# Four-axis palletising arm carrying a delta picker

## Who needs it
- Packing-line integrators and technical colleges, who order from our catalogue.
- Their picking stations each run for part of a shift. One fast picker, carried from station to station, can serve them all.

## What it must do
- Pick 3 kg, gripper included, 60 times a minute over 300 mm strokes. Customers fit their own gripper.
- Work in a zone 700 mm across at its widest and 280 mm high, and turn the tool a full circle.
- Keep the picker level wherever it goes.
- Set the picker's centre line down anywhere from 1.5 to 2.2 m from the arm's turning axis, over 280°, with the zone reaching down to floor level.
- Change station a few times an hour. These moves may be slow.

## Limits
- 200 a year.
- Factory cost aim: €28,000 without control cabinets.
- At most 1,100 kg, lifted in one piece on one crane hook.
- Indoors, IP40.
- 380 V three-phase, 12 kW.
- No axis loses its position when power is off, or during routine service of whatever keeps it.
- The picker comes off for service and returns within 0.3 mm, without re-teaching.

## Must fit
- Tool interface on the arm: ISO 9409-1-125-6-M10.
- Concrete floor with M20 anchors.
- Our existing control cabinets, whose cables end in two size 16B rectangular connectors.

## How we make things
- We machine, work sheet metal, paint and assemble. Foundries, forges, moulders, extruders, gear cutters, heat treaters, platers and drive suppliers are within a day's drive.

The designer's answer:

**What the arm really carries**

The 3 kg payload is small; the picker is the load. Three drives, their frame and a tool drive come to about 103 kg with the tool flange, and the wrist adds about 38 kg. So 141 kg hangs from the end of the arm.

The arm stands on a turntable: shoulder 300 mm out and 560 up, lower arm 1,120, forearm 1,100, and the flange axis 180 beyond the wrist pivot. The elbow opens to 160°, so the pivot gets √(1.12² + 1.10² − 2 × 1.12 × 1.10 × cos 160°) = 2.19 m from the shoulder.

**Keeping it level**

A driven wrist joint would have to hold 141 × 9.81 × 0.18 = 249 N·m. That is another 1 kW servo and reducer, about 18 kg at the far end, or 18 × 9.81 × 2.19 = 387 N·m at the shoulder. Two parallelograms weigh about 35 kg but ride at the elbow: 35 × 9.81 × 1.12 = 385 N·m. Torque is a tie. Cost decides for the linkage: no motor, drive or cable, and the picker stays level with the power off.

The rear rod is as long as the lower arm, the upper rod as long as the forearm, and a bell crank on the elbow axis joins them. With the forearm 30° up, the upper rod passes only 295 cos 30° − 260 sin 30° = 125 mm from the wrist pivot and carries 249 / 0.125 = 2.0 kN. Over some 1,600 mm² that is 1.2 MPa, and its eyes' bearings, centred some 26 mm off its middle, add about 7 in bending. A356-T6 bears about 60 MPa in fatigue, so cast aluminium is ample. The linkage reaches its dead point at 48.6°; a buffer on the forearm meets the rod's eye at 31°.

**Torque, axis by axis**

*Shoulder.* At full stretch the wrist and picker ask 141 × 9.81 × 2.19 = 3,030 N·m. I estimate 2,300 more for the links, about 5,330 in all. A 35 N·m servo through 192.75:1 gives 35 × 192.75 × 0.85 = 5,730, but the reducer is rated for 4,900. At 2.2 m from the turning axis the pivot is 1.72 m ahead of the shoulder: 2,380 plus about 1,400 for the links, or 3,800. I keep this reducer, and the controller must keep the picker within 2.2 m of the turning axis, and slow.

*Elbow.* 9.81 × (141 × 1.10 + 70 × 0.3) = 1,730 N·m, against 15 × 185 × 0.85 = 2,350.

*Swing.* At full reach the picker and wrist alone have 141 × 2.67² = 1,005 kg·m², and the whole arm about 1,400. Reaching 84°/s (1.47 rad/s) in 0.7 s takes 2,940 N·m; the reducer is rated for 3,136. That is too close for an estimated inertia, so the controller must take 1 s, which needs 2,060. A motor in line would block the axis, and I want the cables there. So the motor stands beside it, and a 25-tooth pinion drives a 100-tooth gear on a hollow 35.61:1 reducer.

*Flange.* The picker is about 13 kg·m². Reaching 198°/s in 0.2 s takes 225 N·m; 4.8 × 81 × 0.85 gives 330.

**The picker**

Its motors stay on the frame, so only levers, rods, platform, tool and the tool's drive shaft move. Each lever has 2.4 × 35 × 0.85 = 71 N·m, or 203 N at its 350 mm tip. Payload, platform, tool and rods, about 7 kg, need 7 × 3 × 9.81 = 206 N at 2 g plus gravity, shared by three levers. The 740 mm links are carbon tubes on spring-held ball joints with renewable acetal cups.

The fourth motor turns the tool through a telescopic cardan shaft. At the top of the zone it must shorten to about 540 mm, and with all three levers hanging down it is drawn out to about 1,050. A two-part shaft 440 long when shut could not reach 880, so it has three stages with end stops. The tool star carries one rubber-padded finger, which pushes but does not grip.

**Iron, aluminium and 200 a year**

The links are hollow, with hubs, ribs and seats. Welding them would mean jigs, distortion and stress relief 200 times over; dies would never pay. Sand casting needs only patterns and core boxes. It asks for 1.1 to 1.5° of draft, 3 mm of stock on machined faces and 10 mm walls in the arms.

Base, turret, rod post and lower arm are ductile iron, for stiffness near the floor. Everything else cast is A356. An iron forearm would weigh some 55 kg more and add roughly 800 N·m at the shoulder, which has nothing to spare at full stretch.

Pins, stub and wrist shaft are turned C45. Brackets and covers are laser-cut sheet, which needs no press tools. The picker's pods are double-curved shells, and 600 tops and 600 bottoms a year justify moulds in ABS. Motors, reducers, bearings, seals, slip ring and connectors are bought.

**Getting the cables past each joint**

Seven leads rise through an 85.4 mm bore in the swing axis, held by a rubber bung at its foot, and twist above it. The main conduit climbs the outside of the lower arm, loops over the elbow and bows over the wrist pivot. The flange turns 360° each way, so the picker's leads cross it in a flat slip ring round the tool flange.

**Stops, assembly and service**

Polyurethane buffers stand 2° beyond the limits of swing, shoulder and elbow. They are meant for an overrun at teaching speed: at 250 mm/s the swing brings ½ × 1,400 × (0.25 / 2.67)² = 6 J, plus the drive's push. Their maker must confirm that they take both. A swing runaway carries ½ × 1,400 × 1.47² = 1.5 kJ, which they do not absorb; buffers and stop block are then renewed and the castings inspected. Shock absorbers that stop all three axes from full speed must replace the buffers, and the castings be checked for their force.

Assembly goes upward: swing reducer and centre gear on the base, turret, shoulder, lower arm, forearm, wrist, linkage, picker, then cables. The floor cover goes on last, from below, with the base on an open stand. Grease rooms have screwed ports. The encoders' battery sits on its own hatch, so it is changed with the mains on. Its opening lies beside the live 220 V and 380 V connectors, whose backs both need an insulating cover.

The picker unbolts at three ears, located by two dowels 458 mm apart, one in a reamed hole and one in a slot. Between two fittings their play lets it turn (0.03 + 0.05) / 458 = 0.17 mrad: 0.07 mm at 400 mm radius, plus 0.03 of shift.

**Check against the brief**

- 3 kg, 60 picks a minute: not shown. The torque sum leaves out the inertia of levers and rotors, and the zone's edge, where the levers share unequally. Both must be worked out, then the rate tested.
- Zone 700 × 280: met, a dome 800 × 320. Tool turn: met, 360° each way.
- Level picker: met by geometry; play and bending to be tested.
- Reach 1.5 to 2.2 m: met. At the bottom of the zone the finger is 508 + 880 + 102 = 1,490 below the pivot, so the pivot must stand 930 above the shoulder. That leaves √(2.19² − 0.93²) = 1.98 m, and 2.46 m from the turning axis. With the elbow folded to 65° the picker comes in to about 1.2 m at the same height.
- 280°: met, 320°.
- Slow station changes: to be tested with the controller's limits.
- Mass 1,100 kg: met at an estimated 936. My first budget was 825, which this overruns.
- One hook: met. The weight is about 9,200 N, or 936 kg, on an M20 eyebolt rated 1,200 kg, pulled along its shank with the forearm level and the lower arm 6° forward. In that pose its centre of mass lies 300 + 1,120 sin 6° = 417 mm out, beyond the 400 mm feet, so it must be bolted down before the hook lets go.
- IP40: missed at the pods, whose cooling slots admit a 1 mm wire; behind them are only closed motors and sheathed leads. Gauze with openings under 1 mm must cover the slots, and the motors' heat be tested with it. The rest is to be tested.
- 380 V: met for the arm; the picker's motors run on 220 V from drives in the cabinets. 12 kW: not shown, since the motors total 16.8 kW; the controller must cap their joint draw, and that be measured.
- Position kept: met for the arm by battery, and by mains during its change, as long as the base's two connectors stay plugged in. Missed for the picker once it is unplugged for service; it needs a battery of its own.
- Picker back within 0.3 mm: 0.10 from the dowels; to be tested. Unplugging it cuts its four encoders off from the battery, so their turn counts must be set again with the gauge pin; the taught points stay.
- ISO flange (six M10 on 125 mm), two 16B connectors: met. M20 anchors: the 22 mm holes fit; the pull on anchors and concrete at the shoulder's 12,000 N·m peak must be worked out.
- €28,000: not costed; every part must be priced before release. The passive linkage, sand castings and sheet parts without press tools serve it.

Two further points stay open. At full stretch the shoulder exceeds its reducer's life rating, and the 2.2 m limit must still be added to the controller's. Lifting all three levers together beyond 17° would bottom the telescopic shaft, and only the controller prevents it; a buffer that meets the platform first must be added.

**An arm its stops cannot hold**

The buffers do not stop a runaway. The model that follows still has them, and lacks the connector cover, the gauze, the picker's battery and the platform's buffer. Absorbers and cover hold up its release; the other three must be in before the first sale.

design.py (build123d, millimetres) builds the pieces and their assembly, and ends with product, the parts list, where each made piece names the folder of its shop programs. Its other words: bodies: what moves as one, the first standing still; joins: how the copies of a body hold; joints: a tree, each at 0 in the pose drawn; stops: copies that meet at the end of a range; loops: pins that close a linkage; couples: gears, screws, belts and cables; springs: their two ends; cables: drawn only; order: each copy with the way it comes from, and how far; show: about six seconds of the product at work; stands: false if it is held, hung or bolted down; mounted: what a wall, door or bench holds; yearly: how many are made in a year; spec: the ratings, loads, sizes and flows of such a product; drives: what moves each axis; tools: tool points with their payload. Part 1 of 5:

FILE: design.py
"""Four-axis palletising arm with a levelling linkage, carrying a four-axis delta picker."""
import math
from collections import namedtuple
from functools import cache

from build123d import *


# ---------------------------------------------------------------- skeleton
SHOULDER_OUT, SHOULDER_HIGH = 300, 560
LOWER_LEN, FORE_LEN, WRIST_OUT = 1120, 1100, 180
LOWER_LEAN, FORE_RISE = 16.5, 19.5          # back from upright; up from level
BASE_TURN = -45
REAR_OFFSET = (450, 325)                    # (y, z) from shoulder and elbow to the rear rod's pins
MAST_OFFSET = (-260, 295)                   # (y, z) from elbow and wrist pivot to the upper rod's pins

PICKER_TURN, PICKER_DROP = 41, 508          # first lever from +x; lever axes under the wrist pivot
LEVER_OUT, LEVER_LEN, LINK_LEN = 210, 350, 740
PLATFORM_OUT, LINK_GAP = 60, 100
PLATFORM_AT = (342, 153, -671)              # from the picker's centre
THIRDS = (0, 120, 240)

STOCK = 3                                   # on machined faces of castings
DRAFT, BOSS_DRAFT = 1.5, 1.1
EDGE = 0.5                                  # lead-in on turned pieces
PITCH = {3: 0.5, 4: 0.7, 5: 0.8, 6: 1, 8: 1.25, 10: 1.5, 12: 1.75, 16: 2, 20: 2.5}
CLEAR = {3: 3.4, 4: 4.5, 5: 5.5, 6: 6.6, 8: 9, 10: 11, 12: 13.5, 16: 17.5}
TAP_DRILL = {3: 2.5, 4: 3.3, 5: 4.2, 6: 5, 8: 6.8, 10: 8.5, 12: 10.2, 16: 14, 20: 17.5}
HEAD = {3: (5.5, 2.5), 4: (7, 3), 5: (8.5, 4), 6: (10, 5), 8: (13, 6), 10: (16, 8), 12: (18, 10), 16: (24, 14)}
PILOT_PLAY = 0.03                           # H7 on the h7 spigots of a motor and the reducer in line with it
SEAT_PLAY, PILOT_DEEP = 0.1, 3              # on all other spigots
PORT_PITCH = 1                              # grease ports M10 x 1, for DIN 906 taper plugs and DIN 71412 nipples
DOWEL_D, DOWEL_LEN, TOOLING_D, DATUM_D = 10, 28, 8, 8
DOWEL_FIT = 0.03                            # a dowel's seat is reamed so much under, and its mate so much over
DOWEL_SLOT, DOWEL_FLOAT = 10.05, 1          # a far pair's second dowel enters a slot: its width, and the room each way along it
ZERO_PIN, ZERO_KEY = 6, 10                  # each axis is mastered by a gauge pin in two holes or a key in two notches

# ---------------------------------------------------------------- bought units
Motor = namedtuple("Motor", "frame body cap_d cap pilot pcd bolt flange shaft reach key end_screw")
MAIN_MOTOR = Motor(180, 345, 112, 58, 114.3, 200, 12, 20, 35, 79, 10, 10)
ELBOW_MOTOR = Motor(130, 262, 88, 46, 110, 145, 8, 14, 22, 55, 6, 6)
FLANGE_MOTOR = Motor(130, 172, 88, 38, 110, 145, 8, 14, 22, 55, 6, 6)
LEVER_MOTOR = Motor(80, 150, 60, 28, 70, 90, 5, 9, 19, 35, 6, 5)
TWIST_MOTOR = Motor(60, 96, 46, 20, 50, 70, 4, 7, 14, 30, 5, 4)

Reducer = namedtuple("Reducer", "flange_d flange body_d back front out_d face pcd count bolt out_pcd out_count out_bolt bore")
SWING_GEAR = Reducer(440, 40, 380, 12, 82, 330, 90, 410, 24, 12, 270, 12, 16, 136)
SHOULDER_GEAR = Reducer(325, 30, 284, 35, 72, 245, 80, 304, 16, 12, 200, 12, 16, 42)
ELBOW_GEAR = Reducer(295, 28, 255, 58, 62, 222, 69, 275, 16, 12, 186, 12, 12, 36)
FLANGE_GEAR = Reducer(190, 24, 160, 20, 48, 135, 54, 175, 12, 8, 86, 6, 12, 36)
LEVER_GEAR = Reducer(135, 10, 110, 88, 16, 90, 24, 123, 8, 5, 63, 12, 6, 30)
TWIST_GEAR = Reducer(108, 8, 82, 25, 28, 56, 34, 96, 4, 5, 40, 4, 4, 24)

Input = namedtuple("Input", "hub length screw")     # a reducer's input gear: hub diameter, end from the motor's flange, draw screw
SHOULDER_INPUT, ELBOW_INPUT, FLANGE_INPUT = Input(55, 199, 140), Input(35, 122, 80), Input(35, 87, 45)
LEVER_INPUT, TWIST_INPUT = Input(29, 55, 30), Input(23, 42, 20)
SHAFT_COLLAR = 6

Eye = namedtuple("Eye", "shaft bore width outer length lip_d collar cap_pcd")   # two ball bearings, spacers and a cap in one bore
ROD_EYE = Eye(35, 72, 17, 96, 88, 62, 42, 84)
BIG_EYE = Eye(50, 90, 20, 128, 110, 80, 58, 106)
EYE_LIP, CAP_SPIGOT, CAP_THICK, CAP_SCREW, EYE_GAP = 6, 14, 6, 5, 2
NIP = 0.4                                   # left under a bearing cap, so that its screws clamp the outer rings
EAR_THICK, PIN_FLANGE, PIN_PCD, END_SCREW, WASHER_THICK = 42, 10, 64, 10, 9

# ---------------------------------------------------------------- base and swing joint
BASE_R, BASE_WALL, BASE_TOP, BASE_DECK = 262, 15, 195, 172
FOOT_OUT, FOOT_WIDE, FOOT_HIGH, FOOT_FLOOR = 400, 170, 125, 28
ANCHOR_OUT, ANCHOR_GAP, ANCHOR_D = 345, 76, 22      # for M20 floor anchors
BOX_WIDE, BOX_OUT, BOX_MID, BOX_HIGH = 270, 325, 96, 160             # connector box at the rear
SLEEVE_D, SLEEVE_SEAT, SLEEVE_BORE, SLEEVE_LOW, SLEEVE_TOP = 100, 96, 85.4, 160, 390
SLEEVE_STOP, SLEEVE_PRESS, SLEEVE_MOUTH = BASE_TOP - 3, 0.08, 2
RISERS = {"conduit": (0, 0, 34), "swing power": (24, -18, 13), "swing encoder": (10, -32, 8), "shoulder power": (30, 2, 13), "shoulder encoder": (-5, -33, 8),
          "picker power": (-25, 16, 18), "picker encoders": (-29, -8, 14)}       # place in the sleeve and diameter of each lead
BUNG_LOW, BUNG_THICK, BUNG_GRIP = SLEEVE_LOW + SLEEVE_MOUTH, 20, 0.5
DRAIN_ANGLE, DRAIN_Z, DRAIN_OUT, DRAIN_IN, DRAIN_RIB = 165, 165, 268, 90, 38      # from the swing reducer's sump out through the base's wall
DRAIN_THREAD, DRAIN_PITCH, DRAIN_WAY = 20, 1.5, 18
FLOOR_SEAT, FLOOR_D, FLOOR_THICK, FLOOR_PCD, FLOOR_OPEN = 12, 501, 1.21, 489, 474      # cover under the base
CARRIER_RING, CARRIER_CORD, CARRIER_GROOVE = 219, 3.55, 2.8          # O-ring under the swing reducer's carrier
EARTH_AT, EARTH_DEEP = (18, -43), 30                                 # earth boss behind the connector panel
SWING_SEAT = BASE_TOP + SWING_GEAR.face
MODULE, PINION_TEETH, WHEEL_TEETH, BACKLASH = 2.5, 25, 100, 0.1
SWING_CENTRES, SWING_MOTOR_TURN = MODULE * (PINION_TEETH + WHEEL_TEETH) / 2, 157.5
WHEEL_LOW, WHEEL_WIDE, WHEEL_BORE, WHEEL_PCD = 320, 25, 130, 156
SWING_MOTOR_Z, PINION_LEN, PINION_WIDE, PINION_HUB = 400, 76, 29, 54
WHEEL_BEARING, WHEEL_BEARING_Z = (120, 150, 16), 348                 # 61824, over the centre gear

# ---------------------------------------------------------------- turret and shoulder
RIM_R, RIM_LOW, RIM_TOP, NOTCHES = 279, 203, 232, 20
DRUM_R, DRUM_TOP, DECK_TOP, DOME_TOP, CROWN_R, CROWN_TOP, CEILING = 245, 295, 322, 366, 90, 382, 350
HUB_R, HUB_BACK, SEAM, SEAM_GAP = 186, -57, 80, 3
SHOULDER_SEAT, SHOULDER_MOTOR_X = 60, -119
POST_SEAT, POST_X = 600, 310                # the rod post's joint with the turret
POST_BOLTS = [(277, y) for y in (85, 150, 215, 270)]
POST_DOWELS = [(277, y) for y in (117, 243)]
DISH_RIBS = (158, 202)
PEDESTAL_RIBS = [(-206, -112, 290, 410), (-255, -78, 226, 386)]      # y, x of the toe, foot and top
PEDESTAL_X, PEDESTAL_WIDE, PEDESTAL_WALL = -50, 120, 20
PEDESTAL_BLEND, POCKET_BLEND = 24, 14       # into the dome and in the pockets' corners

# ---------------------------------------------------------------- travel and end stops
SWING_TRAVEL, SHOULDER_BACK, SHOULDER_FORWARD, OVERRUN = 160, 30, 87, 2      # a buffer is met so far beyond the controller's limit
ELBOW_SHUT, ELBOW_OPEN = 65, 160                                             # between the arms
STOP_R, STOP_ANGLE, STOP_SIZE, STOP_FLARE, STOP_STRUCK = 216, 33, (50, 90, 56), 12, 33
STOP_BOLTS, STOP_DOWEL_D, STOP_DOWEL_LEN = [(0, -26), (0, 26)], 20, 50       # the dowel takes the shear
SWING_STOP_R, SWING_STOP_ANGLE, SWING_ZERO_R = 315, 189, 264                 # on the base
# The drives bring each axis to rest at its limit. The buffers take an overrun at teaching speed; after a harder blow, buffer and stop block are renewed.
MAIN_BUFFER_D, MAIN_BUFFER_HIGH, LUG_WIDE = 50, 25, 54
BUFFER_D, BUFFER_HIGH, ELBOW_BUFFER_X = 38, 16, 45
RISE_STOP, RISE_SEAT, RISE_BUFFER_X = 31, 80, 205       # the upper rod's eye meets a buffer when the forearm is so far above level
RISE_POST_D, RISE_FLAT, RISE_FLANGE_D, RISE_FLANGE, RISE_PCD, RISE_PILOT = 60, 23, 106, 14, 86, 40

# ---------------------------------------------------------------- arms: own X along the link, own Z is the product's x
# Rows: along the link, inner and outer face, half depth at the inner and at the outer face.
# A sixth size draws the outer face's rear edge in, so that it clears the rear rod's eye with the shoulder's buffer squeezed to half
LOWER_ROWS = [(0, 92, 270, 176, 184, 184), (90, 94, 284, 158, 194, 176), (180, 118, 296, 122, 200, 163), (290, 163, 304, 98, 198, 145), (470, 168, 305, 90, 182, 121),
              (600, 168, 304, 88, 150, 114), (790, 160, 292, 92, 117, 110), (900, 130, 262, 100, 112, 112), (1000, 98, 222, 120, 125, 125), (1120, 92, 198, 150, 152, 152)]
LOWER_WALL, LOWER_CORNER, LOWER_HUB_OUT, HEAD_R, HEAD_OUT, WEB = 10, 32, 273, 160, 205, 24
LOWER_SLOTS, SLOT_SIZE = (385, 715), (160, 46)
LOWER_CLAMPS, LOWER_PAD_Z = ((330, 90), (760, 20)), 308
ELBOW_LUG, ELBOW_LUG_THICK = (895, -14), 44
ELBOW_LUG_ROOT = [(98, -33, 70, 24), (160, -62, 76, 40)]             # where it flares into arm and head: height, both ends, half thickness
ELBOW_DRAIN_R, ELBOW_DRAIN_ANGLE = 75, 195
FORE_ROWS = [(0, -82, 76, 160, 160), (110, -84, 76, 146, 146), (230, -85, 76, 116, 116), (400, -84, 74, 90, 90), (700, -78, 70, 80, 80),
             (900, -66, 62, 73, 73), (1000, -54, 54, 66, 66), (1100, -50, 50, 58, 58)]
FORE_WALL, FORE_CORNER, FORE_HUB_R, FORE_BACK, FORE_FRONT = 10, 34, 168, -88, 82
ELBOW_SEAT, ELBOW_MOTOR_X = 35, -72
FORE_SLOT, FORE_PAD_Z, FORE_CLAMP = 690, -88, 860
FORE_LUG_TOES = [(-72, -42, LUG_WIDE), (-26, -196, 18)], [(-134, -70, LUG_WIDE)]      # where each elbow stop and its rib run out, from the middle of its face, and their width
FORE_LUG_ROOT, FORE_LUG_FILLETS = -88, (5, 8)
FORE_DATUM = 505                                                     # under the cable tray
LIFT_R, LIFT_X, LIFT_BOSS, LIFT_THREAD, LIFT_SHANK = 208, 40, 56, 20, 30      # the lifting eye stands in the plane of the robot's centre of mass
NOSE_LIP = -BIG_EYE.length / 2

# ---------------------------------------------------------------- levelling linkage
CRANK_LIP, CRANK_THICK, CRANK_FRONT_X, CRANK_BOSS = 242, 26, 265, 112
MAST_X = 86
ROD_WIDE, ROD_THICK, REAR_ROD_X, UPPER_ROD_X = 60, 28, 262, 197
STUB_FLANGE_D, STUB_FLANGE, STUB_NECK, STUB_PCD, STUB_PILOT = 126, 18, 78, 103, 50

# ---------------------------------------------------------------- wrist: own origin on the flange's axis, level with the pivot
TUB_R, TUB_LOW, TUB_WALL = 122, -94, 12
FLANGE_SEAT, FLANGE_MOTOR_Z = -111, -51
CHEEK_IN, CHEEK_OUT, CHEEK_R = 71, 112, 60
WRIST_FLANGE_D, WRIST_PCD = 100, 81
TOOL_FLANGE_D, TOOL_FLANGE_LOW = 170, -205
ISO_PCD, ISO_RECESS, ISO_OUTER = 125, 80, 160       # ISO 9409-1-125-6-M10
ISO_DEEP, RING_SEAT, RING_BORE = 8, 10, 68          # a ring in the recess centres the adapter
SUMP_D, SUMP_DEEP, GREASE_WAY = 56, 9, 6            # in the tool flange, under the reducer
SLIP_D, SLIP_HIGH, SLIP_RIM, SLIP_PCD = 320, 25, 21, 212      # flat slip ring round the tool flange, behind the lid's edge
SLIP_COVER, SLIP_OUTLET_AT, SLIP_OUTLET_TURN = (224, 304, 17), (182, -60), 50      # its standing cover: bore, diameter and underside
FLANGE_ZERO_ANGLE = 150

# ---------------------------------------------------------------- picker: own X along a lever, own Y toward its pod, z = 0 on the lever axes
LOBE = [(195, -20, 90), (345, -12, 45), (392, 70, 90), (345, 190, 150), (255, 280, 70)]     # corners of one lobe, with their radii
ADAPTER_THICK, LID_THICK, LID_WALL, FRAME_WALL = 25.4, 25, 9, 10
LID_TOP = PICKER_DROP + TOOL_FLANGE_LOW - ADAPTER_THICK
FRAME_TOP = LID_TOP - LID_THICK
BOWL = [(0, 123), (75, 123), (200, 147), (300, 188), (395, 232)]
LEG_NEAR, LEG_FAR, LEG_R, LEG_WALL, DUCT_FAR, DUCT_LOW = 42, 120, 96, 14, 178, 112
TWIST_SEAT = 120
EAR_TURN, EAR_AT, EAR_GAP = 17, (172, 201), 56
LID_SCREWS = [(255, 9), (360, 75), (318, 180), (225, 245)]
LID_DOWEL, LID_RING_R, LID_TAB = (300, 11), 96, (214, -46)
HATCH_AT, HATCH_D, HATCH_OPEN, HATCH_PCD = (222, 88), 150, 120, 136      # service hatch with the picker's socket
POD_SEAM, POD_MID, POD_WIDE, POD_NOSE, POD_TAIL, POD_WALL = -13, 235, 122, 238, 175, 3
POD_TOP_ROWS = [(0, 1), (22, 0.975), (45, 0.905), (65, 0.79), (81, 0.64), (92, 0.47), (99, 0.28), (101, 0.16)]      # height, and size of the section there
POD_LOW_ROWS = [(0, 1), (-30, 0.965), (-62, 0.895), (-95, 0.79), (-125, 0.67), (-153, 0.535), (-178, 0.39)]
POD_SCREWS = [(110, 195), (-110, 195), (89, 376), (-89, 376), (0, 464)]
POD_FIXINGS, POD_BUSH_D, POD_BUSH_FLANGE = [(s * 70, 88) for s in (1, -1)], 8, 1
POD_VENTS = (141, 157, 173, 290, 318, 346)
LEVER_THICK, LEVER_HUB_R, LEVER_KNEE, LEVER_TIP_R, LEVER_POCKET = 40, 52, (298, -18, 25), 18, 15
BALL_D, STUD_NECK, STUD_THREAD = 19, 8, 14
LINK_D, LINK_BORE, SOCKET_D, SOCKET_COLLAR, SOCKET_SPIGOT, SOCKET_FLAT, SPRING_AT = 16, 13, 30, 54, 26, 26, 46
CUP_RIM, CUP_SEAT, CUP_DEEP, CUP_PRESS, CUP_PLAY = -2, 22, 6.5, 0.08, 0.06      # renewable bearing cup in each socket
CUP_D = BALL_D + CUP_PLAY + CUP_PRESS       # of the loose cup: pressing it in closes the hollow by the whole interference
SPRING_D, SPRING_WIRE, SPRING_LEN, SPRING_FREE, SPRING_EYE = 12, 1.5, 78, 60, 11      # each pulls with about 28 N
PLATFORM_LOW, PLATFORM_TOP, PLATFORM_HUB, PLATFORM_REACH, COVER_THICK = -12, 9, 62, 73, 2.28
CARDAN_TOP, CARDAN_LOW, CARDAN_REACH = 50, 66, 22
TUBE_LEN, SHAFT_SHUT, STAGE_STROKE, STAGE_START, STAGE_HEAD = 396, 440, 320, 30, 10      # the twist shaft's three stages lie one in another
SHAFT_OPEN = SHAFT_SHUT + 2 * STAGE_STROKE
TOOL_BEARING, TOOL_STEM, TOOL_THREAD_END, TWIST_ZERO = (15, 32, 9), 13, 16, (42, 0)
TOOL_FACE, STAR_THICK, STAR_REACH, STAR_WIDE, STAR_ARMS, STAR_TURN = -60, 9.53, 160, 24, 5, 164

# ---------------------------------------------------------------- cable dress
SHEET, CLAMP_LONG, CLAMP_HIGH, CLAMP_MID, CLAMP_GAP, CLAMP_TIER, CLAMP_SQUEEZE = 6.35, 30, 58, 31, 54, 31, 0.4
PICKER_FEEDS = {"picker power": -8, "picker encoders": 10.5}       # how far each lies beside a clamp's middle
LOOP_CLAMP_HIGH, HOOD_ENTRY, HOOD_GAP = 34, (44, 50), 32
MOTOR_LEADS = {"swing encoder": -24, "swing power": -9, "shoulder power": 9, "shoulder encoder": 24}      # places in the clamp behind the shoulder's hub
LEAD_CLAMP_HIGH, LEAD_CLAMP_WIDE, LEAD_CLAMP_GAP, LEAD_CLAMP_X = 26, 90, 72, -25
STAND_HIGH, STAND_WIDE, STAND_BOLTS = 52, 84, 124
PANEL_THICK, GASKET_THICK = 4.76, 2
PANEL_SCREWS = [(x, y) for x in (-122, 0, 122) for y in (-67, 67)]
CELL_AT = (-8, 26)
INLETS, BOARD_AT, BOARD_SIZE, BOARD_HOLES = (-80, -20), (66, 0), (56, 76), [(x, y) for x in (-23, 23) for y in (-33, 33)]
BATTERY_LOOP = [(8, 18, 58), (46, 12, 92), (84, 12, 56)]      # slack in the board's lead, so that its hatch can be turned over outside
CELL_HATCH, CELL_HATCH_SCREWS = (88, 106), [(x, y) for x in (-38, 38) for y in (-47, 47)]


# ================================================================ places
def polar(r, angle):
    return (r * math.cos(math.radians(angle)), r * math.sin(math.radians(angle)))


def plus(a, b):
    return tuple(u + v for u, v in zip(a, b))


def ring(count, pcd, start=0):
    return [polar(pcd / 2, start + 360 * k / count) for k in range(count)]


def face(origin, normal, x_dir=None):
    """A plane that looks along its normal."""
    return Plane(origin, x_dir or ((0, 1, 0) if abs(normal[0]) > 0.9 else (1, 0, 0)), normal)


def up(z, at=(0, 0)):
    return face((*at, z), (0, 0, 1))


def down(z, at=(0, 0)):
    return face((*at, z), (0, 0, -1))


def from_below(points):
    """Points of the plan, on a plane that looks down."""
    return [(x, -y) for x, y in points]


def behind(plane, depth):
    """The plane that looks the other way, so far under this one."""
    return Plane(plane.origin - plane.z_dir * depth, plane.x_dir, -plane.z_dir)


def side(at, angle):
    """A link in the arm's plane: its origin at (y, z), its X at that angle from +y, its Z along x."""
    return Plane((0, *at), (0, *polar(1, angle)), (1, 0, 0)).location


SHOULDER = (-SHOULDER_OUT, SHOULDER_HIGH)
ELBOW = plus(SHOULDER, polar(LOWER_LEN, 90 - LOWER_LEAN))
WRIST = plus(ELBOW, polar(FORE_LEN, 180 - FORE_RISE))
POST_PIN, CRANK_FRONT = plus(SHOULDER, REAR_OFFSET), plus(ELBOW, MAST_OFFSET)
MAST_TOP = plus((WRIST_OUT, 0), MAST_OFFSET)

BASE = Rot(0, 0, BASE_TURN)
LOWER, REAR_ROD = side(SHOULDER, 90 - LOWER_LEAN), side(POST_PIN, 90 - LOWER_LEAN)
FORE, UPPER_ROD = side(ELBOW, 180 - FORE_RISE), side(CRANK_FRONT, 180 - FORE_RISE)
CRANK = side(ELBOW, 0)
BRACKET = Pos(0, WRIST[0] - WRIST_OUT, WRIST[1])
CENTRE = BRACKET.position - Vector(0, 0, PICKER_DROP)
PICKER = Pos(CENTRE) * Rot(0, 0, PICKER_TURN)
SECTORS = [PICKER * Rot(0, 0, a) for a in THIRDS]
PLATFORM = Pos(CENTRE + Vector(PLATFORM_AT)) * Rot(0, 0, PICKER_TURN)


def spot(place, *point):
    return (place * Pos(*point)).position


def way(place, *direction):
    return spot(place, *direction) - place.position


def lever_angle(turn, platform=PLATFORM_AT):
    """How far a lever points down to hold the platform at a place."""
    p = (Rot(0, 0, -PICKER_TURN - turn) * Pos(platform)).position + Vector(PLATFORM_OUT - LEVER_OUT, 0, 0)
    return math.degrees(math.atan2(-p.Z, p.X) - math.acos((p.dot(p) + LEVER_LEN ** 2 - LINK_LEN ** 2) / (2 * LEVER_LEN * math.hypot(p.X, p.Z))))


LEVER_ANGLES = [lever_angle(a) for a in THIRDS]
LEVERS = [s * Pos(LEVER_OUT, 0, 0) * Rot(0, a, 0) * Rot(-90, 0, 0) for s, a in zip(SECTORS, LEVER_ANGLES)]
TOP_BALLS = [spot(lever, LEVER_LEN, 0, s * LINK_GAP / 2) for lever in LEVERS for s in (1, -1)]
LOW_BALLS = [spot(PLATFORM * Rot(0, 0, a), PLATFORM_OUT, s * LINK_GAP / 2, 0) for a in THIRDS for s in (1, -1)]
OUTWARD = [way(sector, 0, s, 0) for sector in SECTORS for s in (1, -1)]


def aimed(start, end, across):
    """From start, Z toward end, X as near as it can be to across."""
    along = (end - start).normalized()
    return Plane(start, across - along * across.dot(along), along).location


LINKS = [aimed(a, b, out) for a, b, out in zip(TOP_BALLS, LOW_BALLS, OUTWARD)]
SOCKETS = [place for link in LINKS for place in (link, link * Pos(0, 0, LINK_LEN) * Rot(180, 0, 0))]
SPRING_ENDS = [[spot(SOCKETS[k + other], -SPRING_EYE, 0, SPRING_AT) for other in (0, 2)] for k in (0, 1, 4, 5, 8, 9)]
SPRINGS = [Plane((a + b) / 2, z_dir=b - a).location * Pos(0, 0, -SPRING_LEN / 2) for a, b in SPRING_ENDS]
TOP_CROSS, LOW_CROSS = spot(PICKER, 0, 0, CARDAN_TOP), spot(PLATFORM, 0, 0, CARDAN_LOW)
CROSS_PIN = (LOW_CROSS - TOP_CROSS).cross(Vector(0, 0, 1)).normalized()
TUBE, SPLINE = aimed(TOP_CROSS, LOW_CROSS, CROSS_PIN), aimed(LOW_CROSS, TOP_CROSS, CROSS_PIN)
TOP_YOKE, LOW_YOKE = Plane(TOP_CROSS, CROSS_PIN, (0, 0, 1)).location, Plane(LOW_CROSS, CROSS_PIN, (0, 0, -1)).location
TOOL_SHAFT = Plane(PLATFORM.position, CROSS_PIN, (0, 0, 1)).location
STAR = Pos(PLATFORM.position) * Rot(0, 0, STAR_TURN) * Pos(0, 0, TOOL_FACE - STAR_THICK)


# ================================================================ machined features, shared with the programs
# A seat is a round floor on its plane, cleared so high; inner is the opening in it, stock the metal on it, lead its chamfer and ramp that chamfer's angle.
Seat = namedtuple("Seat", "name plane d high inner stock lead fit ramp", defaults=(0, STOCK, 0, False, 45))
# A notch for the mastering key runs out through a hub's rim along its plane's X.
Notch = namedtuple("Notch", "name plane")
# A slot for a dowel starts on its plane and lies along its X.
Slot = namedtuple("Slot", "name plane depth")
# A pad is a square face for a motor's flange.
Pad = namedtuple("Pad", "name plane size inner")
# Holes start on their plane; tap is the thread's size; a spot face (d, high) stands on the plane.
Holes = namedtuple("Holes", "name plane points d depth tap spot ream pitch", defaults=(0, None, False, 0))


def tapped(name, plane, points, size, depth, spot=None):
    return Holes(name, plane, points, TAP_DRILL[size], depth, size, spot, pitch=PITCH[size])


def ports(name, plane, points, depth):
    return Holes(name, plane, points, 10 - PORT_PITCH, depth, 10, pitch=PORT_PITCH)


def reamed(name, plane, points, d=DOWEL_D + DOWEL_FIT, depth=DOWEL_LEN / 2 + 2):
    return Holes(name, plane, points, d, depth, ream=True)


def through(name, plane, points, size, wall, sunk=0):
    return Holes(name, plane, points, CLEAR[size], wall + 1, 0, (math.ceil(HEAD[size][0]) + 2, sunk) if sunk else None)


def drilled_depth(holes):
    return holes.depth + 3 * holes.pitch


def lathe_solid(profile, plane=Plane.XY):
    """A profile of (r, z), turned about the plane's normal."""
    return Solid.revolve(Face(Wire.make_polygon([(r, 0, z) for r, z in profile])), 360, Axis.Z).moved(plane.location)


def drum(d, z0, z1, plane=Plane.XY):
    return Solid.make_cylinder(d / 2, z1 - z0, plane.offset(z0))


def pad_outline(pad):
    half = pad.size / 2
    return oblong(-half, -half, half, half, 12).moved(pad.plane.location)


def zero_notch(plane, rim, angle):
    return Notch("zero notch", Plane(plane.location * Rot(0, 0, angle) * Pos(rim - 9, 0, 0)))


def notch_outline(notch):
    return oblong(0, -ZERO_KEY / 2, 26, ZERO_KEY / 2, 4).moved(notch.plane.location)


def dowel_slot(plane, pair, depth=DOWEL_LEN / 2 + 2):
    """The slot for a pair's second dowel; it points at the first."""
    first, second = (spot(plane.location, *p, 0) for p in pair)
    return Slot("dowel slot", Plane(second, first - second, plane.z_dir), depth)


def slot_outline(slot):
    return Face(belt([(s * DOWEL_FLOAT, 0, DOWEL_SLOT / 2) for s in (-1, 1)])).moved(slot.plane.location)


def cutters(feature):
    """What the tools take away for one feature."""
    if isinstance(feature, Pad):
        return [Solid.extrude(pad_outline(feature), feature.plane.z_dir * (STOCK + 1))]
    if isinstance(feature, Notch):
        return [Solid.extrude(notch_outline(feature), feature.plane.z_dir * -ZERO_KEY)]
    if isinstance(feature, Slot):
        return [Solid.extrude(slot_outline(feature), feature.plane.z_dir * -feature.depth)]
    if isinstance(feature, Seat):
        r, high, lead, slope = feature.d / 2, feature.high, feature.lead, math.tan(math.radians(feature.ramp))
        mouth = [(r, high - lead / slope), (r + lead + 0.2 * slope, high + 0.2), (0, high + 0.2)] if lead else [(r, high), (0, high)]
        return [lathe_solid([(0, 0), (r, 0), *mouth], feature.plane)]
    r, deep = feature.d / 2, drilled_depth(feature)
    wide = feature.tap / 2 or r
    thread = [(r, -feature.depth), (wide, -feature.depth)] if feature.tap else []
    top = [(wide, 0), (feature.spot[0] / 2, 0), (feature.spot[0] / 2, feature.spot[1]), (0, feature.spot[1])] if feature.spot else [(wide, 0.5), (0, 0.5)]
    one = lathe_solid([(0, -deep - 0.6 * r), (r, -deep), *thread, *top])
    return [one.moved(place) for place in heads(feature)]


def heads(holes):
    return [holes.plane.location * Pos(*p) for p in holes.points]


def machined(blank, features):
    with BuildPart() as piece:
        add(blank)
        for feature in features:
            add(cutters(feature), mode=Mode.SUBTRACT)
    return piece.part


def broken(profile, edge=EDGE):
    """A turned profile (anticlockwise in r, z) with a chamfer on each square outside corner."""
    out = []
    for a, b, c in zip(profile[-1:] + profile[:-1], profile, profile[1:] + profile[:1]):
        u, v = (Vector(b) - Vector(a)).normalized(), (Vector(c) - Vector(b)).normalized()
        square = b[0] > 0 and u.cross(v).Z > 0.99
        out += [(b[0] - edge * u.X, b[1] - edge * u.Y), (b[0] + edge * v.X, b[1] + edge * v.Y)] if square else [b]
    return out


def turned(profile, features=()):
    with BuildPart() as piece:
        with BuildSketch(Plane.XZ):
            Polygon(*profile, align=None)
        revolve(axis=Axis.Z)
        for feature in features:
            add(cutters(feature), mode=Mode.SUBTRACT)
    return piece.part


def bush(inner, outer, length):
    return broken([(inner / 2, 0), (outer / 2, 0), (outer / 2, length), (inner / 2, length)])


def rounded(corners):
    """A face from corners (x, y, radius)."""
    outline = Face(Wire.make_polygon([c[:2] for c in corners]))
    for x, y, radius in corners:
        if radius:
            outline = outline.fillet_2d(radius, [min(outline.vertices(), key=lambda v: math.hypot(v.X - x, v.Y - y))])
    return outline if outline.normal_at().Z > 0 else -outline


def oblong(x0, y0, x1, y1, r):
    return rounded([(x0, y0, r), (x1, y0, r), (x1, y1, r), (x0, y1, r)])


def drafted(d, parting, z0, z1, at=(0, 0)):
    """A cast boss, d across at the parting, that narrows toward both ends."""
    less = lambda z: d / 2 - abs(z - parting) * math.tan(math.radians(BOSS_DRAFT))
    return lathe_solid([(0, z0), (less(z0), z0), (d / 2, parting), (less(z1), z1), (0, z1)], up(0, at))


def belt(circles):
    """The outline of a belt laid anticlockwise round circles (x, y, r)."""
    pairs = list(zip(circles, circles[1:] + circles[:1]))
    normals = [math.degrees(math.atan2(b[1] - a[1], b[0] - a[0]) - math.acos((a[2] - b[2]) / math.dist(a[:2], b[:2]))) for a, b in pairs]
    on = lambda c, angle: plus(c[:2], polar(c[2], angle))
    edges = []
    for (a, b), before, after in zip(pairs, normals[-1:] + normals[:-1], normals):
        edges.append(Edge.make_three_point_arc(on(a, before), on(a, before + (after - before) % 360 / 2), on(a, after)))
        edges.append(Edge.make_line(on(a, after), on(b, after)))
    return Wire(edges)


def eased(rows, count):
    """Rows at even steps, on curves that pass through the given ones and never overshoot them."""
    rates = [[(v - u) / (b[0] - a[0]) for u, v in zip(a, b)] for a, b in zip(rows, rows[1:])]
    slopes = [rates[0], *([2 * p * q / (p + q) if p * q > 0 else 0 for p, q in zip(a, b)] for a, b in zip(rates, rates[1:])), rates[-1]]
    out = []
    for i in range(count):
        s = rows[0][0] + (rows[-1][0] - rows[0][0]) * i / (count - 1)
        k = min(sum(row[0] <= s for row in rows), len(rows) - 1) - 1
        h = rows[k + 1][0] - rows[k][0]
        t = (s - rows[k][0]) / h
        out.append([(1 + 2 * t) * (1 - t) ** 2 * a + t * (1 - t) ** 2 * h * p + t * t * (3 - 2 * t) * b + t * t * (t - 1) * h * q
                    for a, b, p, q in zip(rows[k], rows[k + 1], slopes[k], slopes[k + 1])])
    return out


def limb(rows, corner, wall=0):
    """A link's body through its rows; with a wall, the room inside it."""
    c, r = corner, corner - wall
    return Solid.make_loft([belt([(c - w0, z0 + c, r), (w0 - c, z0 + c, r), (w1[0] - c, z1 - c, r), (c - w1[-1], z1 - c, r)]).moved(Plane.YZ.offset(s).location)
                            for s, z0, z1, w0, *w1 in eased(rows, 17)])


def motor_cuts(motor, plane, seal=0):
    """Pad, pilot, seal seat and bolt holes for a servo whose flange lies on the plane."""
    cuts = [Pad("motor pad", plane, motor.frame + 8, seal - 12 if seal else motor.pilot - 24),
            Seat("motor pilot", plane.offset(-8), motor.pilot + PILOT_PLAY, 8, seal - 12 if seal else motor.pilot - 24, 8, 0.8, True)]
    if seal:
        cuts.append(Seat("seal seat", plane.offset(-18), seal, 10, seal - 12, 10, 0.8, True))
        cuts.append(Seat("throat", plane.offset(-29), seal - 8, 11, seal - 12, 0, 0, True))      # the reducer's bore is centred on it
    return cuts + [tapped("motor bolts", plane, ring(4, motor.pcd, 45), motor.bolt, 2.4 * motor.bolt)]


def o_ring_size(unit):
    """The groove's diameter and the cord."""
    cord = 5.3 if unit.body_d > 200 else 3.55
    return unit.body_d - 1.6 * cord, cord


def case_cuts(unit, plane, high, depth, play=PILOT_PLAY):
    """Flange seat, spigot bore with a ramp for the O-ring, and bolt circle for a reducer's case."""
    return [Seat("reducer seat", plane, unit.flange_d + 6, high, unit.body_d - 2 * STOCK),
            Seat("reducer bore", plane.offset(-unit.back - 2), unit.body_d + play, unit.back + 2, unit.body_d - 2 * STOCK, 0, round(0.36 * o_ring_size(unit)[1], 1), True, 30),
            tapped("case bolts", plane, ring(unit.count, unit.pcd), unit.bolt, depth)]


def output_cuts(unit, plane, inner, wall):
    """The recess for a reducer's output, which lies on the plane, and its bolt holes from behind."""
    return [Seat("output recess", plane, unit.out_d + SEAT_PLAY, PILOT_DEEP + 1, inner, PILOT_DEEP + 1, 0, True),
            through("output bolts", behind(plane, wall), ring(unit.out_count, unit.out_pcd), unit.out_bolt, wall, 8)]


def eye_cuts(eye, plane):
    """An eye whose lip lies on the plane: the cuts from the cap's side, and the two from the lip's side."""
    top, core, wide = plane.offset(eye.length - NIP), eye.lip_d - 2 * STOCK, eye.bore - 2 * STOCK
    return [Seat("cap face", top, eye.outer + 6, STOCK + 1, wide, STOCK + NIP),
            Seat("bearing bore", plane.offset(EYE_LIP), eye.bore, eye.length - NIP - EYE_LIP, wide, 0, 0.8, True),
            tapped("cap screws", top, ring(4, eye.cap_pcd, 45), CAP_SCREW, 12),
            Seat("lip face", behind(plane, 0), eye.outer + 6, STOCK + 1, core),
            Seat("lip bore", behind(plane, -EYE_LIP - 1), eye.lip_d, EYE_LIP + 1, core, 0)]


def eye_core(eye, plane):
    """The stepped core that an eye is cast round, with its prints."""
    lip, bore = eye.lip_d / 2 - STOCK, eye.bore / 2 - STOCK
    return lathe_solid([(0, -30), (lip - 4, -30), (lip, -STOCK), (lip, EYE_LIP), (bore, EYE_LIP + STOCK), (bore, eye.length + STOCK), (bore - 4, eye.length + 30), (0, eye.length + 30)], plane)


def ear_cuts(plane, high=STOCK + 1, d=104):
    """An ear for a rod pin whose flange lies on the plane: flange seat, bore and screws."""
    return [Seat("pin seat", plane, d, high, 0, high),
            Seat("pin bore", plane.offset(-EAR_THICK - 0.5), ROD_EYE.collar + 0.03, EAR_THICK + 0.5, 0, EAR_THICK + 0.5, 0.8, True),
            tapped("pin screws", plane, ring(4, PIN_PCD, 45), 6, 14)]


def stop_cuts(plane):
    return [tapped("stop screws", plane, STOP_BOLTS, 16, 28), reamed("stop dowel", plane, [(0, 0)], STOP_DOWEL_D - DOWEL_FIT, STOP_DOWEL_LEN / 2 + 1)]


def buffer_pad(block, sense):
    """The seat of the buffer that meets one flank of a stop block at that place; its X points away from the joint's axis."""
    along, out = polar(1, sense * STOP_FLARE), polar(1, sense * (90 + STOP_FLARE))
    return Plane(block * behind(Plane((0, sense * STOP_SIZE[1] / 2, STOP_STRUCK), (*along, 0), (*out, 0)), -MAIN_BUFFER_HIGH).location)


def named(features, *names):
    return [f for name in names for f in features if f.name == name]


def bolts(features, name):
    return [place for f in named(features, name) for place in heads(f)]


# ================================================================ base
PANEL = face((0, BOX_OUT, BOX_MID), (0, 1, 0), (-1, 0, 0))
EARTH_PAD = Plane(PANEL.location * Pos(*EARTH_AT, -EARTH_DEEP))
FEET = [Rot(0, 0, 45 + 90 * k) for k in range(4)]
SWING_STOP_PAD = Plane(Rot(0, 0, SWING_STOP_ANGLE) * Pos(SWING_STOP_R, 0, BASE_TOP))
SWING_SHELF, SWING_ZERO = Plane(SWING_STOP_PAD.location * Pos(-18, 0, 0)), [polar(SWING_ZERO_R, SWING_STOP_ANGLE)]
DRAIN = Plane((*polar(DRAIN_OUT, DRAIN_ANGLE), DRAIN_Z), (0, 0, 1), (*polar(1, DRAIN_ANGLE), 0))
BASE_CUTS = [
    *[Seat("foot pad", down(0, polar(ANCHOR_OUT - 15, 45 + 90 * k)), 226, STOCK + 1) for k in range(4)],
    *output_cuts(SWING_GEAR, up(BASE_TOP), 210, BASE_TOP - BASE_DECK - 2),
    Seat("O-ring seat", up(BASE_TOP - CARRIER_GROOVE), CARRIER_RING + 2 * CARRIER_CORD, CARRIER_GROOVE + 1, 210, CARRIER_GROOVE),
    Seat("sleeve shoulder", up(SLEEVE_STOP), 112, 7, SLEEVE_SEAT - 6, 4),
    Seat("sleeve bore", up(SLEEVE_LOW - 1), SLEEVE_SEAT, SLEEVE_STOP - SLEEVE_LOW + 1, SLEEVE_SEAT - 6, 0, 0.8, True),
    Holes("anchor holes", up(FOOT_FLOOR - 2), [tuple(spot(f, ANCHOR_OUT, s * ANCHOR_GAP / 2, 0))[:2] for f in FEET for s in (1, -1)], ANCHOR_D, FOOT_FLOOR, 0, (40, 6)),
    Holes("tooling holes", up(BASE_TOP - 5), ring(4, 440), TOOLING_D, 20),      # plugged
    Seat("stop pad", SWING_SHELF, 144, STOCK + 1), *stop_cuts(SWING_STOP_PAD), reamed("zero hole", up(BASE_TOP), SWING_ZERO, ZERO_PIN, 12),
    Seat("floor seat", down(FLOOR_SEAT), FLOOR_D + 4, FLOOR_SEAT - 5, FLOOR_OPEN, FLOOR_SEAT - 6), tapped("floor screws", down(FLOOR_SEAT), ring(8, FLOOR_PCD, 22.5), 5, 11),
    Holes("drain way", DRAIN, [(0, 0)], DRAIN_WAY, DRAIN_OUT - DRAIN_IN), Holes("sump hole", up(BASE_TOP - 5), [polar(DRAIN_IN, DRAIN_ANGLE)], DRAIN_WAY, BASE_TOP - 5 - DRAIN_Z),
    Holes("drain port", DRAIN, [(0, 0)], DRAIN_THREAD - DRAIN_PITCH, 14, DRAIN_THREAD, pitch=DRAIN_PITCH),
    tapped("panel screws", PANEL, PANEL_SCREWS, 5, 14),
    tapped("earth screw", EARTH_PAD, [(0, 0)], 6, 14)]


@cache
def base_casting():
    with BuildPart() as base:
        with BuildSketch(up(6)):
            Circle(BASE_R + 5)
        extrude(amount=BASE_TOP - 11, taper=DRAFT)
        fillet(base.edges().sort_by(Axis.Z)[-1], 10)
        for foot in FEET:
            with BuildSketch(Plane(foot * Pos(FOOT_OUT - 100, 0, 6))):
                RectangleRounded(200, FOOT_WIDE, 18)
            extrude(amount=FOOT_HIGH - 6, taper=DRAFT)
            fillet(base.edges(Select.NEW).filter_by(lambda e: e.center().Z > 10), 10)
            with BuildSketch(Plane(foot * Pos(ANCHOR_OUT - 5, 0, -STOCK))):
                RectangleRounded(108, FOOT_WIDE - 12, 12)
            extrude(amount=10)
            with BuildSketch(Plane(foot * Pos(FOOT_OUT - 72, 0, FOOT_FLOOR))):
                RectangleRounded(104, FOOT_WIDE - 44, 14)
            extrude(amount=FOOT_HIGH, taper=-DRAFT, mode=Mode.SUBTRACT)
        with BuildSketch(PANEL):
            RectangleRounded(BOX_WIDE, BOX_HIGH, 10)
        extrude(amount=-120)
        with BuildSketch(PANEL):
            RectangleRounded(BOX_WIDE - 48, BOX_HIGH - 48, 10)
        extrude(amount=-140, mode=Mode.SUBTRACT)
        with BuildSketch(EARTH_PAD):
            with Locations((0, -5)):
                RectangleRounded(20, 30, 8)
        extrude(amount=-26)
        with BuildSketch(SWING_SHELF.offset(STOCK)):             # shelf for the swing's stop block, on two ribs
            RectangleRounded(96, 104, 10)
        extrude(amount=-STOCK - 42)
        with BuildSketch(*[Plane(SWING_SHELF.location * Plane.XZ.offset(y).location) for y in (-34, 34)]):
            Polygon((36, -40), (-44, -40), (-44, -110), align=None)
        extrude(amount=6, both=True)
        inside = BASE_R - BASE_WALL
        add(lathe_solid([(0, 0), (inside + 4, 0), (inside + 4, FLOOR_SEAT - STOCK), (FLOOR_OPEN / 2, FLOOR_SEAT - STOCK), (FLOOR_OPEN / 2, FLOOR_SEAT + 9), (inside + 4, FLOOR_SEAT + 10),
                         (inside, BASE_DECK - 10), (inside - 10, BASE_DECK), (70, BASE_DECK), (64, SLEEVE_LOW), (0, SLEEVE_LOW)]), mode=Mode.SUBTRACT)
        add(lathe_solid([(105, BASE_TOP - 6), (178, BASE_TOP - 6), (175, BASE_TOP + PILOT_DEEP), (107, BASE_TOP + PILOT_DEEP)]))
        add(drum(110, BASE_TOP - 6, BASE_TOP + 1))
        add(drum(DRAIN_RIB, DRAIN_IN - DRAIN_OUT - 30, 0, DRAIN))
        for foot in FEET:                            # ribs under the deck
            with BuildSketch(Plane(foot) * Plane.XZ.location):
                Polygon((160, BASE_DECK + 2), (inside + 6, 40), (inside + 6, BASE_DECK + 2), align=None)
            extrude(amount=6, both=True)
        add(drum(SLEEVE_SEAT - 6, 0, BASE_TOP + 10), mode=Mode.SUBTRACT)
    return base.part


def make_base():
    return machined(base_casting(), BASE_CUTS)


FLOOR_OUTLINE, FLOOR_HOLES = Face(Wire.make_circle(FLOOR_D / 2)), [(x, y, CLEAR[5]) for x, y in named(BASE_CUTS, "floor screws")[0].points]
BUNG_OUTLINE, BUNG_HOLES = Face(Wire.make_circle(SLEEVE_BORE / 2 + BUNG_GRIP)), [(x, y, d - BUNG_GRIP) for x, y, d in RISERS.values()]


def make_floor_cover():
    return plate(FLOOR_OUTLINE, FLOOR_THICK, FLOOR_HOLES)


def make_sleeve_bung():                              # closes the sleeve's foot and grips the leads, which twist freely above it
    return plate(BUNG_OUTLINE, BUNG_THICK, BUNG_HOLES)


SLEEVE_PROFILE = broken([(SLEEVE_BORE / 2, SLEEVE_LOW + SLEEVE_MOUTH), (SLEEVE_BORE / 2 + SLEEVE_MOUTH, SLEEVE_LOW), ((SLEEVE_SEAT + SLEEVE_PRESS) / 2, SLEEVE_LOW),
                         ((SLEEVE_SEAT + SLEEVE_PRESS) / 2, SLEEVE_STOP), (SLEEVE_D / 2, SLEEVE_STOP), (SLEEVE_D / 2, SLEEVE_TOP),
                         (SLEEVE_BORE / 2 + SLEEVE_MOUTH, SLEEVE_TOP), (SLEEVE_BORE / 2, SLEEVE_TOP - SLEEVE_MOUTH)])


def make_cable_sleeve():
    return turned(SLEEVE_PROFILE)


# ================================================================ swing gears
def gear_outline(teeth):
    """Involute teeth of 20 degrees, the first on +X."""
    pitch, pressure = MODULE * teeth / 2, math.radians(20)
    base, root, tip = pitch * math.cos(pressure), pitch - 1.25 * MODULE, pitch + MODULE
    involute = lambda r: math.tan(a := math.acos(min(base / r, 1))) - a
    half = lambda r: math.degrees((math.pi * MODULE / 2 - BACKLASH) / (2 * pitch) + involute(pitch) - involute(r))
    radii = [root + (tip - root) * k / 6 for k in range(7)]
    edges = []
    for k in range(teeth):
        mid, step = 360 * k / teeth, 360 / teeth
        edges += [Edge.make_spline([polar(r, mid - half(r)) for r in radii]),
                  Edge.make_three_point_arc(polar(tip, mid - half(tip)), polar(tip, mid), polar(tip, mid + half(tip))),
                  Edge.make_spline([polar(r, mid + half(r)) for r in radii[::-1]]),
                  Edge.make_line(polar(root, mid + half(root)), polar(root, mid + step - half(root)))]
    return Face(Wire(edges))


WHEEL_TIP, PINION_TIP = MODULE * (WHEEL_TEETH / 2 + 1), MODULE * (PINION_TEETH / 2 + 1)
WHEEL_WEB = WHEEL_WIDE - 9
WHEEL_PROFILE = broken([(WHEEL_BORE / 2, 0), (WHEEL_TIP, 0), (WHEEL_TIP, WHEEL_WIDE), (100, WHEEL_WIDE), (96, WHEEL_WEB), (WHEEL_BORE / 2, WHEEL_WEB)])
WHEEL_CUTS = [through("wheel screws", up(WHEEL_WEB), ring(8, WHEEL_PCD), 8, WHEEL_WEB)]
PINION_BORE, PINION_KEYWAY = MAIN_MOTOR.shaft + 0.02, MAIN_MOTOR.shaft / 2 + 3.3       # DIN 6885 key 10 x 8

PINION_PROFILE = broken([(PINION_BORE / 2, 0), (PINION_HUB / 2, 0), (PINION_HUB / 2, PINION_LEN - PINION_WIDE), (PINION_TIP, PINION_LEN - PINION_WIDE),
                         (PINION_TIP, PINION_LEN), (PINION_BORE / 2, PINION_LEN)])


def toothed(blank, teeth, z0, z1):
    with BuildPart() as gear:
        add(blank)
        with BuildSketch(up(z0)):
            Circle(MODULE * (teeth / 2 + 3))
            add(gear_outline(teeth), mode=Mode.SUBTRACT)
        extrude(amount=z1 - z0, mode=Mode.SUBTRACT)
    return gear.part


def make_centre_gear():
    return toothed(turned(WHEEL_PROFILE, WHEEL_CUTS), WHEEL_TEETH, 0, WHEEL_WIDE)


def make_swing_pinion():
    with BuildPart() as pinion:
        add(toothed(turned(PINION_PROFILE), PINION_TEETH, PINION_LEN - PINION_WIDE, PINION_LEN))
        Box(PINION_KEYWAY, MAIN_MOTOR.key, PINION_LEN, align=(Align.MIN, Align.CENTER, Align.MIN), mode=Mode.SUBTRACT)
    return pinion.part


# ================================================================ turret
SWING_MOTOR_PAD = Plane((*polar(SWING_CENTRES, SWING_MOTOR_TURN), SWING_MOTOR_Z), (*polar(1, SWING_MOTOR_TURN), 0), (0, 0, 1))
HUB = face((0, *SHOULDER), (1, 0, 0))
SHOULDER_MOTOR_PAD = behind(HUB, -SHOULDER_MOTOR_X)
SWING_BOLTS = [polar(SWING_GEAR.pcd / 2, 15 * k) for k in (0, 1, 2, 3, 4, 6, 7, 8, 13, 14, 15, 16, 20, 21, 22, 23)]
STOP_PAD = Plane((*polar(STOP_R, STOP_ANGLE), SEAM + SEAM_GAP), (*polar(1, STOP_ANGLE), 0), (0, 0, -1))      # on the lower arm
BUFFER_PADS = [buffer_pad(side(SHOULDER, 90 + s * (lean + OVERRUN)) * STOP_PAD.location, -s) for s, lean in ((-1, SHOULDER_BACK), (1, SHOULDER_FORWARD))]
DOG_PADS = [buffer_pad(Rot(0, 0, s * (SWING_TRAVEL + OVERRUN)) * SWING_STOP_PAD.location, s) for s in (-1, 1)]
GUIDE_PAD, GUIDE_BOLTS = up(POST_SEAT, (92, 232)), [(-25, 0), (25, 0)]
WHEEL_BEARING_TOP, SHOULDER_ZERO = WHEEL_BEARING_Z + WHEEL_BEARING[2] + 0.2, -70
LEAD_PAD, LEAD_BOLTS = face((LEAD_CLAMP_X, HUB_R + 6 - SHOULDER_OUT, SHOULDER_HIGH), (0, 1, 0)), [(0, -LEAD_CLAMP_GAP / 2), (0, LEAD_CLAMP_GAP / 2)]
# Rim face and crown bore are cut with the reducer's bore. They are the datums of the swing motor's pilot and of the sleeve seal's seat.
TURRET_CUTS = [
    Seat("rim face", down(RIM_LOW), 2 * RIM_R - 3, STOCK + 1, 464), Seat("crown bore", down(CROWN_TOP + 1), 111, 19, 106, 0, 0, True),
    *case_cuts(SWING_GEAR, down(SWING_SEAT), 40, 0, SEAT_PLAY)[:2],
    through("swing bolts", up(DECK_TOP - 2), SWING_BOLTS, 12, DECK_TOP - 2 - SWING_SEAT, 6),
    *[f._replace(name="swing " + f.name) for f in motor_cuts(MAIN_MOTOR, SWING_MOTOR_PAD)],
    Seat("sleeve seal seat", up(CROWN_TOP - 12), 120, 12, 106, 12, 0.8, True),
    Seat("bearing seat", down(WHEEL_BEARING_TOP), WHEEL_BEARING[1] + 0.02, WHEEL_BEARING_TOP - CEILING, 106, 0, 0.8, True),
    Seat("bearing relief", down(WHEEL_BEARING_TOP + 1.5), WHEEL_BEARING[1] - 10, 1.5, 106, 0),
    reamed("zero hole", down(RIM_LOW), from_below(SWING_ZERO), ZERO_PIN, RIM_TOP - RIM_LOW + 5), zero_notch(HUB.offset(SEAM), HUB_R, 90 + SHOULDER_ZERO),
    Seat("post pad", up(POST_SEAT, (303, 175)), 274, STOCK + 1),
    Seat("guide pad", GUIDE_PAD, 130, STOCK + 1),
    tapped("post bolts", up(POST_SEAT), POST_BOLTS, 12, 30), reamed("post dowels", up(POST_SEAT), POST_DOWELS, DOWEL_D - DOWEL_FIT),
    tapped("guide screws", GUIDE_PAD, GUIDE_BOLTS, 8, 16), tapped("lead clamp screws", LEAD_PAD, LEAD_BOLTS, 6, 12),
    Seat("seam face", HUB.offset(SEAM), 2 * HUB_R + 6, STOCK + 1, SHOULDER_GEAR.flange_d + 6),
    *case_cuts(SHOULDER_GEAR, HUB.offset(SHOULDER_SEAT), SEAM - SHOULDER_SEAT + 1, 24),
    *motor_cuts(MAIN_MOTOR, SHOULDER_MOTOR_PAD, 72),
    ports("swing grease ports", up(DOME_TOP), [polar(105, a) for a in (20, 70, 235, 325)], 20),
    ports("shoulder grease ports", behind(HUB, 5), [polar(116, a) for a in (0, 180, 270)], 24),
    *[tapped("buffer studs", pad, [(0, 0)], 10, 18) for pad in BUFFER_PADS + DOG_PADS]]


@cache
def turret_casting():
    unit, pad = SHOULDER_GEAR, MAIN_MOTOR.frame + 4
    with BuildPart() as turret:
        # turntable: notched rim, drum, deck and the dome over the centre gear
        with BuildSketch(Plane.XZ):
            add(rounded([(0, RIM_LOW - STOCK, 0), (RIM_R - 5, RIM_LOW - STOCK, 0), (RIM_R, RIM_LOW + STOCK, 0),
                         (RIM_R - 1, RIM_TOP, 5), (DRUM_R + 2, RIM_TOP + 4, 8), (DRUM_R, DRUM_TOP, 6), (229, DRUM_TOP + 3, 4),
                         (227, DECK_TOP, 5), (156, DECK_TOP, 8), (152, DOME_TOP, 12), (0, DOME_TOP, 0)]))
        revolve(axis=Axis.Z)
        with Locations((0, 0, RIM_LOW)):
            with PolarLocations(RIM_R, NOTCHES):
                Box(40, 26, 34, mode=Mode.SUBTRACT)
        # tower under the swing motor
        with BuildSketch(SWING_MOTOR_PAD.offset(STOCK)):
            RectangleRounded(pad, pad, 16)
        extrude(amount=RIM_TOP - SWING_MOTOR_Z - STOCK - 2)
        fillet(turret.edges(Select.NEW).filter_by(lambda e: e.center().Z > RIM_TOP + 8), 4)
        with BuildSketch(Plane.XZ):                  # crown over the centre gear's bearing
            add(rounded([(0, DOME_TOP - 1, 0), (CROWN_R + 2, DOME_TOP - 1, 0), (CROWN_R, CROWN_TOP, 6), (0, CROWN_TOP, 0)]))
        revolve(axis=Axis.Z)
        with BuildSketch(up(RIM_LOW)):               # dog that carries the swing's buffers
            add(rounded([(*tuple(spot(pad.location, x, 0, 0))[:2], r) for pad, ends in zip(DOG_PADS, (((-80, 0), (34, 6)), ((34, 6), (-80, 0)))) for x, r in ends]))
        extrude(amount=LUG_WIDE)
        # pedestal, ribbed toward the motor
        with BuildSketch(Plane.YZ.offset(PEDESTAL_X)):
            add(rounded([(-255, 258, 0), (-255, RIM_TOP - 2, 0), (-94, RIM_TOP - 2, 0), (-94, DOME_TOP - 1, 0), (-120, DOME_TOP + 2, PEDESTAL_BLEND),
                         (-128, 520, 0), (-418, 432, 0), (-330, 330, 0)]))
        extrude(amount=PEDESTAL_WIDE)
        with BuildSketch(Plane.YZ.offset(PEDESTAL_X)) as pockets:
            Polygon((-140, 385), (-144, 480), (-370, 430), (-310, 348), (-250, 290), (-250, DECK_TOP + 4), (-162, DECK_TOP + 4), align=None)
            with Locations(SHOULDER):
                Circle(HUB_R + 1, mode=Mode.SUBTRACT)
            with Locations([(y, DOME_TOP) for y, *_ in PEDESTAL_RIBS]):
                Rectangle(PEDESTAL_WALL, 200, mode=Mode.SUBTRACT)
            fillet(pockets.vertices(), POCKET_BLEND)
        extrude(amount=PEDESTAL_WIDE - PEDESTAL_WALL, mode=Mode.SUBTRACT)
        # shoulder hub, dished round the motor's neck
        add(drum(2 * HUB_R - 4, HUB_BACK, SEAM, HUB), mode=Mode.SUBTRACT)
        with BuildSketch(Plane(HUB.origin, (0, 0, 1), (0, 1, 0))):
            add(rounded([(30, SHOULDER_MOTOR_X + 10, 0), (70, SHOULDER_MOTOR_X + 10, 0), (72, -40, 30), (100, -5, 12), (165, -5, 12), (171, HUB_BACK, 4), (HUB_R - 1, HUB_BACK, 6),
                         (HUB_R, SEAM + STOCK, 0), (unit.flange_d / 2 + 4, SEAM + STOCK, 0), (unit.flange_d / 2 + 4, SHOULDER_SEAT + STOCK, 0),
                         (unit.body_d / 2 - STOCK, SHOULDER_SEAT + STOCK, 0), (unit.body_d / 2 - STOCK, SHOULDER_SEAT - unit.back - 2, 0), (134, 14, 0), (85, 14, 20),
                         (54, -30, 20), (52, SHOULDER_MOTOR_X + 24, 0), (30, SHOULDER_MOTOR_X + 24, 0)]))
        revolve(axis=Axis(HUB.origin, (1, 0, 0)))
        with BuildSketch(SHOULDER_MOTOR_PAD.offset(STOCK)):
            RectangleRounded(pad, pad, 16)
            Circle(30, mode=Mode.SUBTRACT)
        extrude(amount=-STOCK - 24)
        for lug in BUFFER_PADS:                      # buffer lugs, buttressed along the hub
            with BuildSketch(Plane(lug.location * Plane.XZ.location)):
                add(rounded([(-50, 0, 0), (32, 0, 6), (32, -30, 14), (-24, -52, 30), (-86, -96, 0)]))
            extrude(amount=LUG_WIDE / 2, both=True)
            fillet(turret.edges(Select.NEW).filter_by(lambda e: e.center().Z > SHOULDER_HIGH or abs(lug.to_local_coords(e.center()).Z) < 0.1), 5)
        for angle in DISH_RIBS:                      # ribs from the motor's pad to the dish's rim
            with BuildSketch(Plane(HUB.origin, (0, *polar(1, 90 + angle)), (0, *polar(1, angle)))):
                Polygon((66, SHOULDER_MOTOR_X + 22), (94, SHOULDER_MOTOR_X + 22), (174, HUB_BACK + 8), (174, -2), (96, -2), (66, -42), align=None)
            extrude(amount=6, both=True)
        for y, toe, foot, top in PEDESTAL_RIBS:      # and on down, sweeping out into the turntable
            with BuildSketch(Plane.XZ.offset(-y)):
                add(rounded([(52, foot, 0), (52, top, 0), (HUB_BACK - 5, top, 4), (HUB_BACK - 9, foot + 44, 50), (toe, foot + 12, 0), (toe, foot, 0)]))
            extrude(amount=PEDESTAL_WALL / 2, both=True)
        with BuildSketch(LEAD_PAD):
            RectangleRounded(CLAMP_LONG + 6, LEAD_CLAMP_WIDE + 6, 8)
        extrude(amount=-16)
        # rear wall, and the leaning plate that carries the rod post
        with BuildSketch(up(DRUM_TOP - 10)):
            with BuildLine():
                CenterArc((0, 0), DRUM_R - 9, 12, 74)
                offset(amount=8)
            make_face()
        extrude(amount=POST_SEAT - 8 - DRUM_TOP + 10)
        sections = [(RIM_TOP, 224, 262, -40, 90), (DECK_TOP, 234, 262, -20, 130), (470, 328, 354, 40, 280), (POST_SEAT - 10, 328, 354, 52, 296)]
        add(Solid.make_loft([rounded([(x0, y0, 8), (x1, y0, 8), (x1, y1, 8), (x0, y1, 8)]).outer_wire().moved(Pos(0, 0, z)) for z, x0, x1, y0, y1 in sections], True))
        with BuildSketch(up(POST_SEAT + STOCK)):
            add(rounded([(250, 50, 10), (353, 50, 10), (353, 300, 10), (250, 300, 10)]))
            with Locations(tuple(GUIDE_PAD.origin)[:2]):
                RectangleRounded(84, 42, 10)
        extrude(amount=-28)
        with BuildSketch(up(POST_SEAT - 6)):
            Polygon(polar(DRUM_R - 12, 16), (262, 70), (262, 250), polar(DRUM_R - 12, 55), polar(DRUM_R - 12, 35), align=None)
        extrude(amount=-18)
        # rooms for the reducer, the centre gear and the pinion
        seat, bore = SWING_SEAT - STOCK, SWING_GEAR.body_d / 2 - STOCK
        add(lathe_solid([(0, RIM_LOW - STOCK - 1), (232, RIM_LOW - STOCK - 1), (224, seat), (bore, seat), (bore, SWING_SEAT + SWING_GEAR.back + 2), (bore - 4, 303), (138, 303), (135, CEILING),
                         (53, CEILING), (53, CROWN_TOP + 1), (0, CROWN_TOP + 1)]), mode=Mode.SUBTRACT)
        with BuildSketch(SWING_MOTOR_PAD.offset(-24)):
            RectangleRounded(pad - 34, pad - 34, 40)
        extrude(amount=301 + 24 - SWING_MOTOR_Z, mode=Mode.SUBTRACT)
        add(drum(MAIN_MOTOR.pilot - 24, -30, 10, SWING_MOTOR_PAD), mode=Mode.SUBTRACT)
    return turret.part


def make_turret():
    return machined(turret_casting(), TURRET_CUTS)


POST_EAR = face((POST_X + EAR_THICK, *POST_PIN), (1, 0, 0))
POST_FOOT = 22
POST_CUTS = [Seat("foot", down(POST_SEAT, (303, 175)), 270, STOCK + 1),
             through("post bolts", up(POST_SEAT + POST_FOOT), POST_BOLTS, 12, POST_FOOT, 5), reamed("post dowels", down(POST_SEAT), from_below(POST_DOWELS)),
             *ear_cuts(POST_EAR),
             Holes("tooling holes", POST_EAR.offset(-14), [(-30, -80), (40, -80), (-50, -210), (90, -210)], 8, 30)]      # screwed to the mill's plate
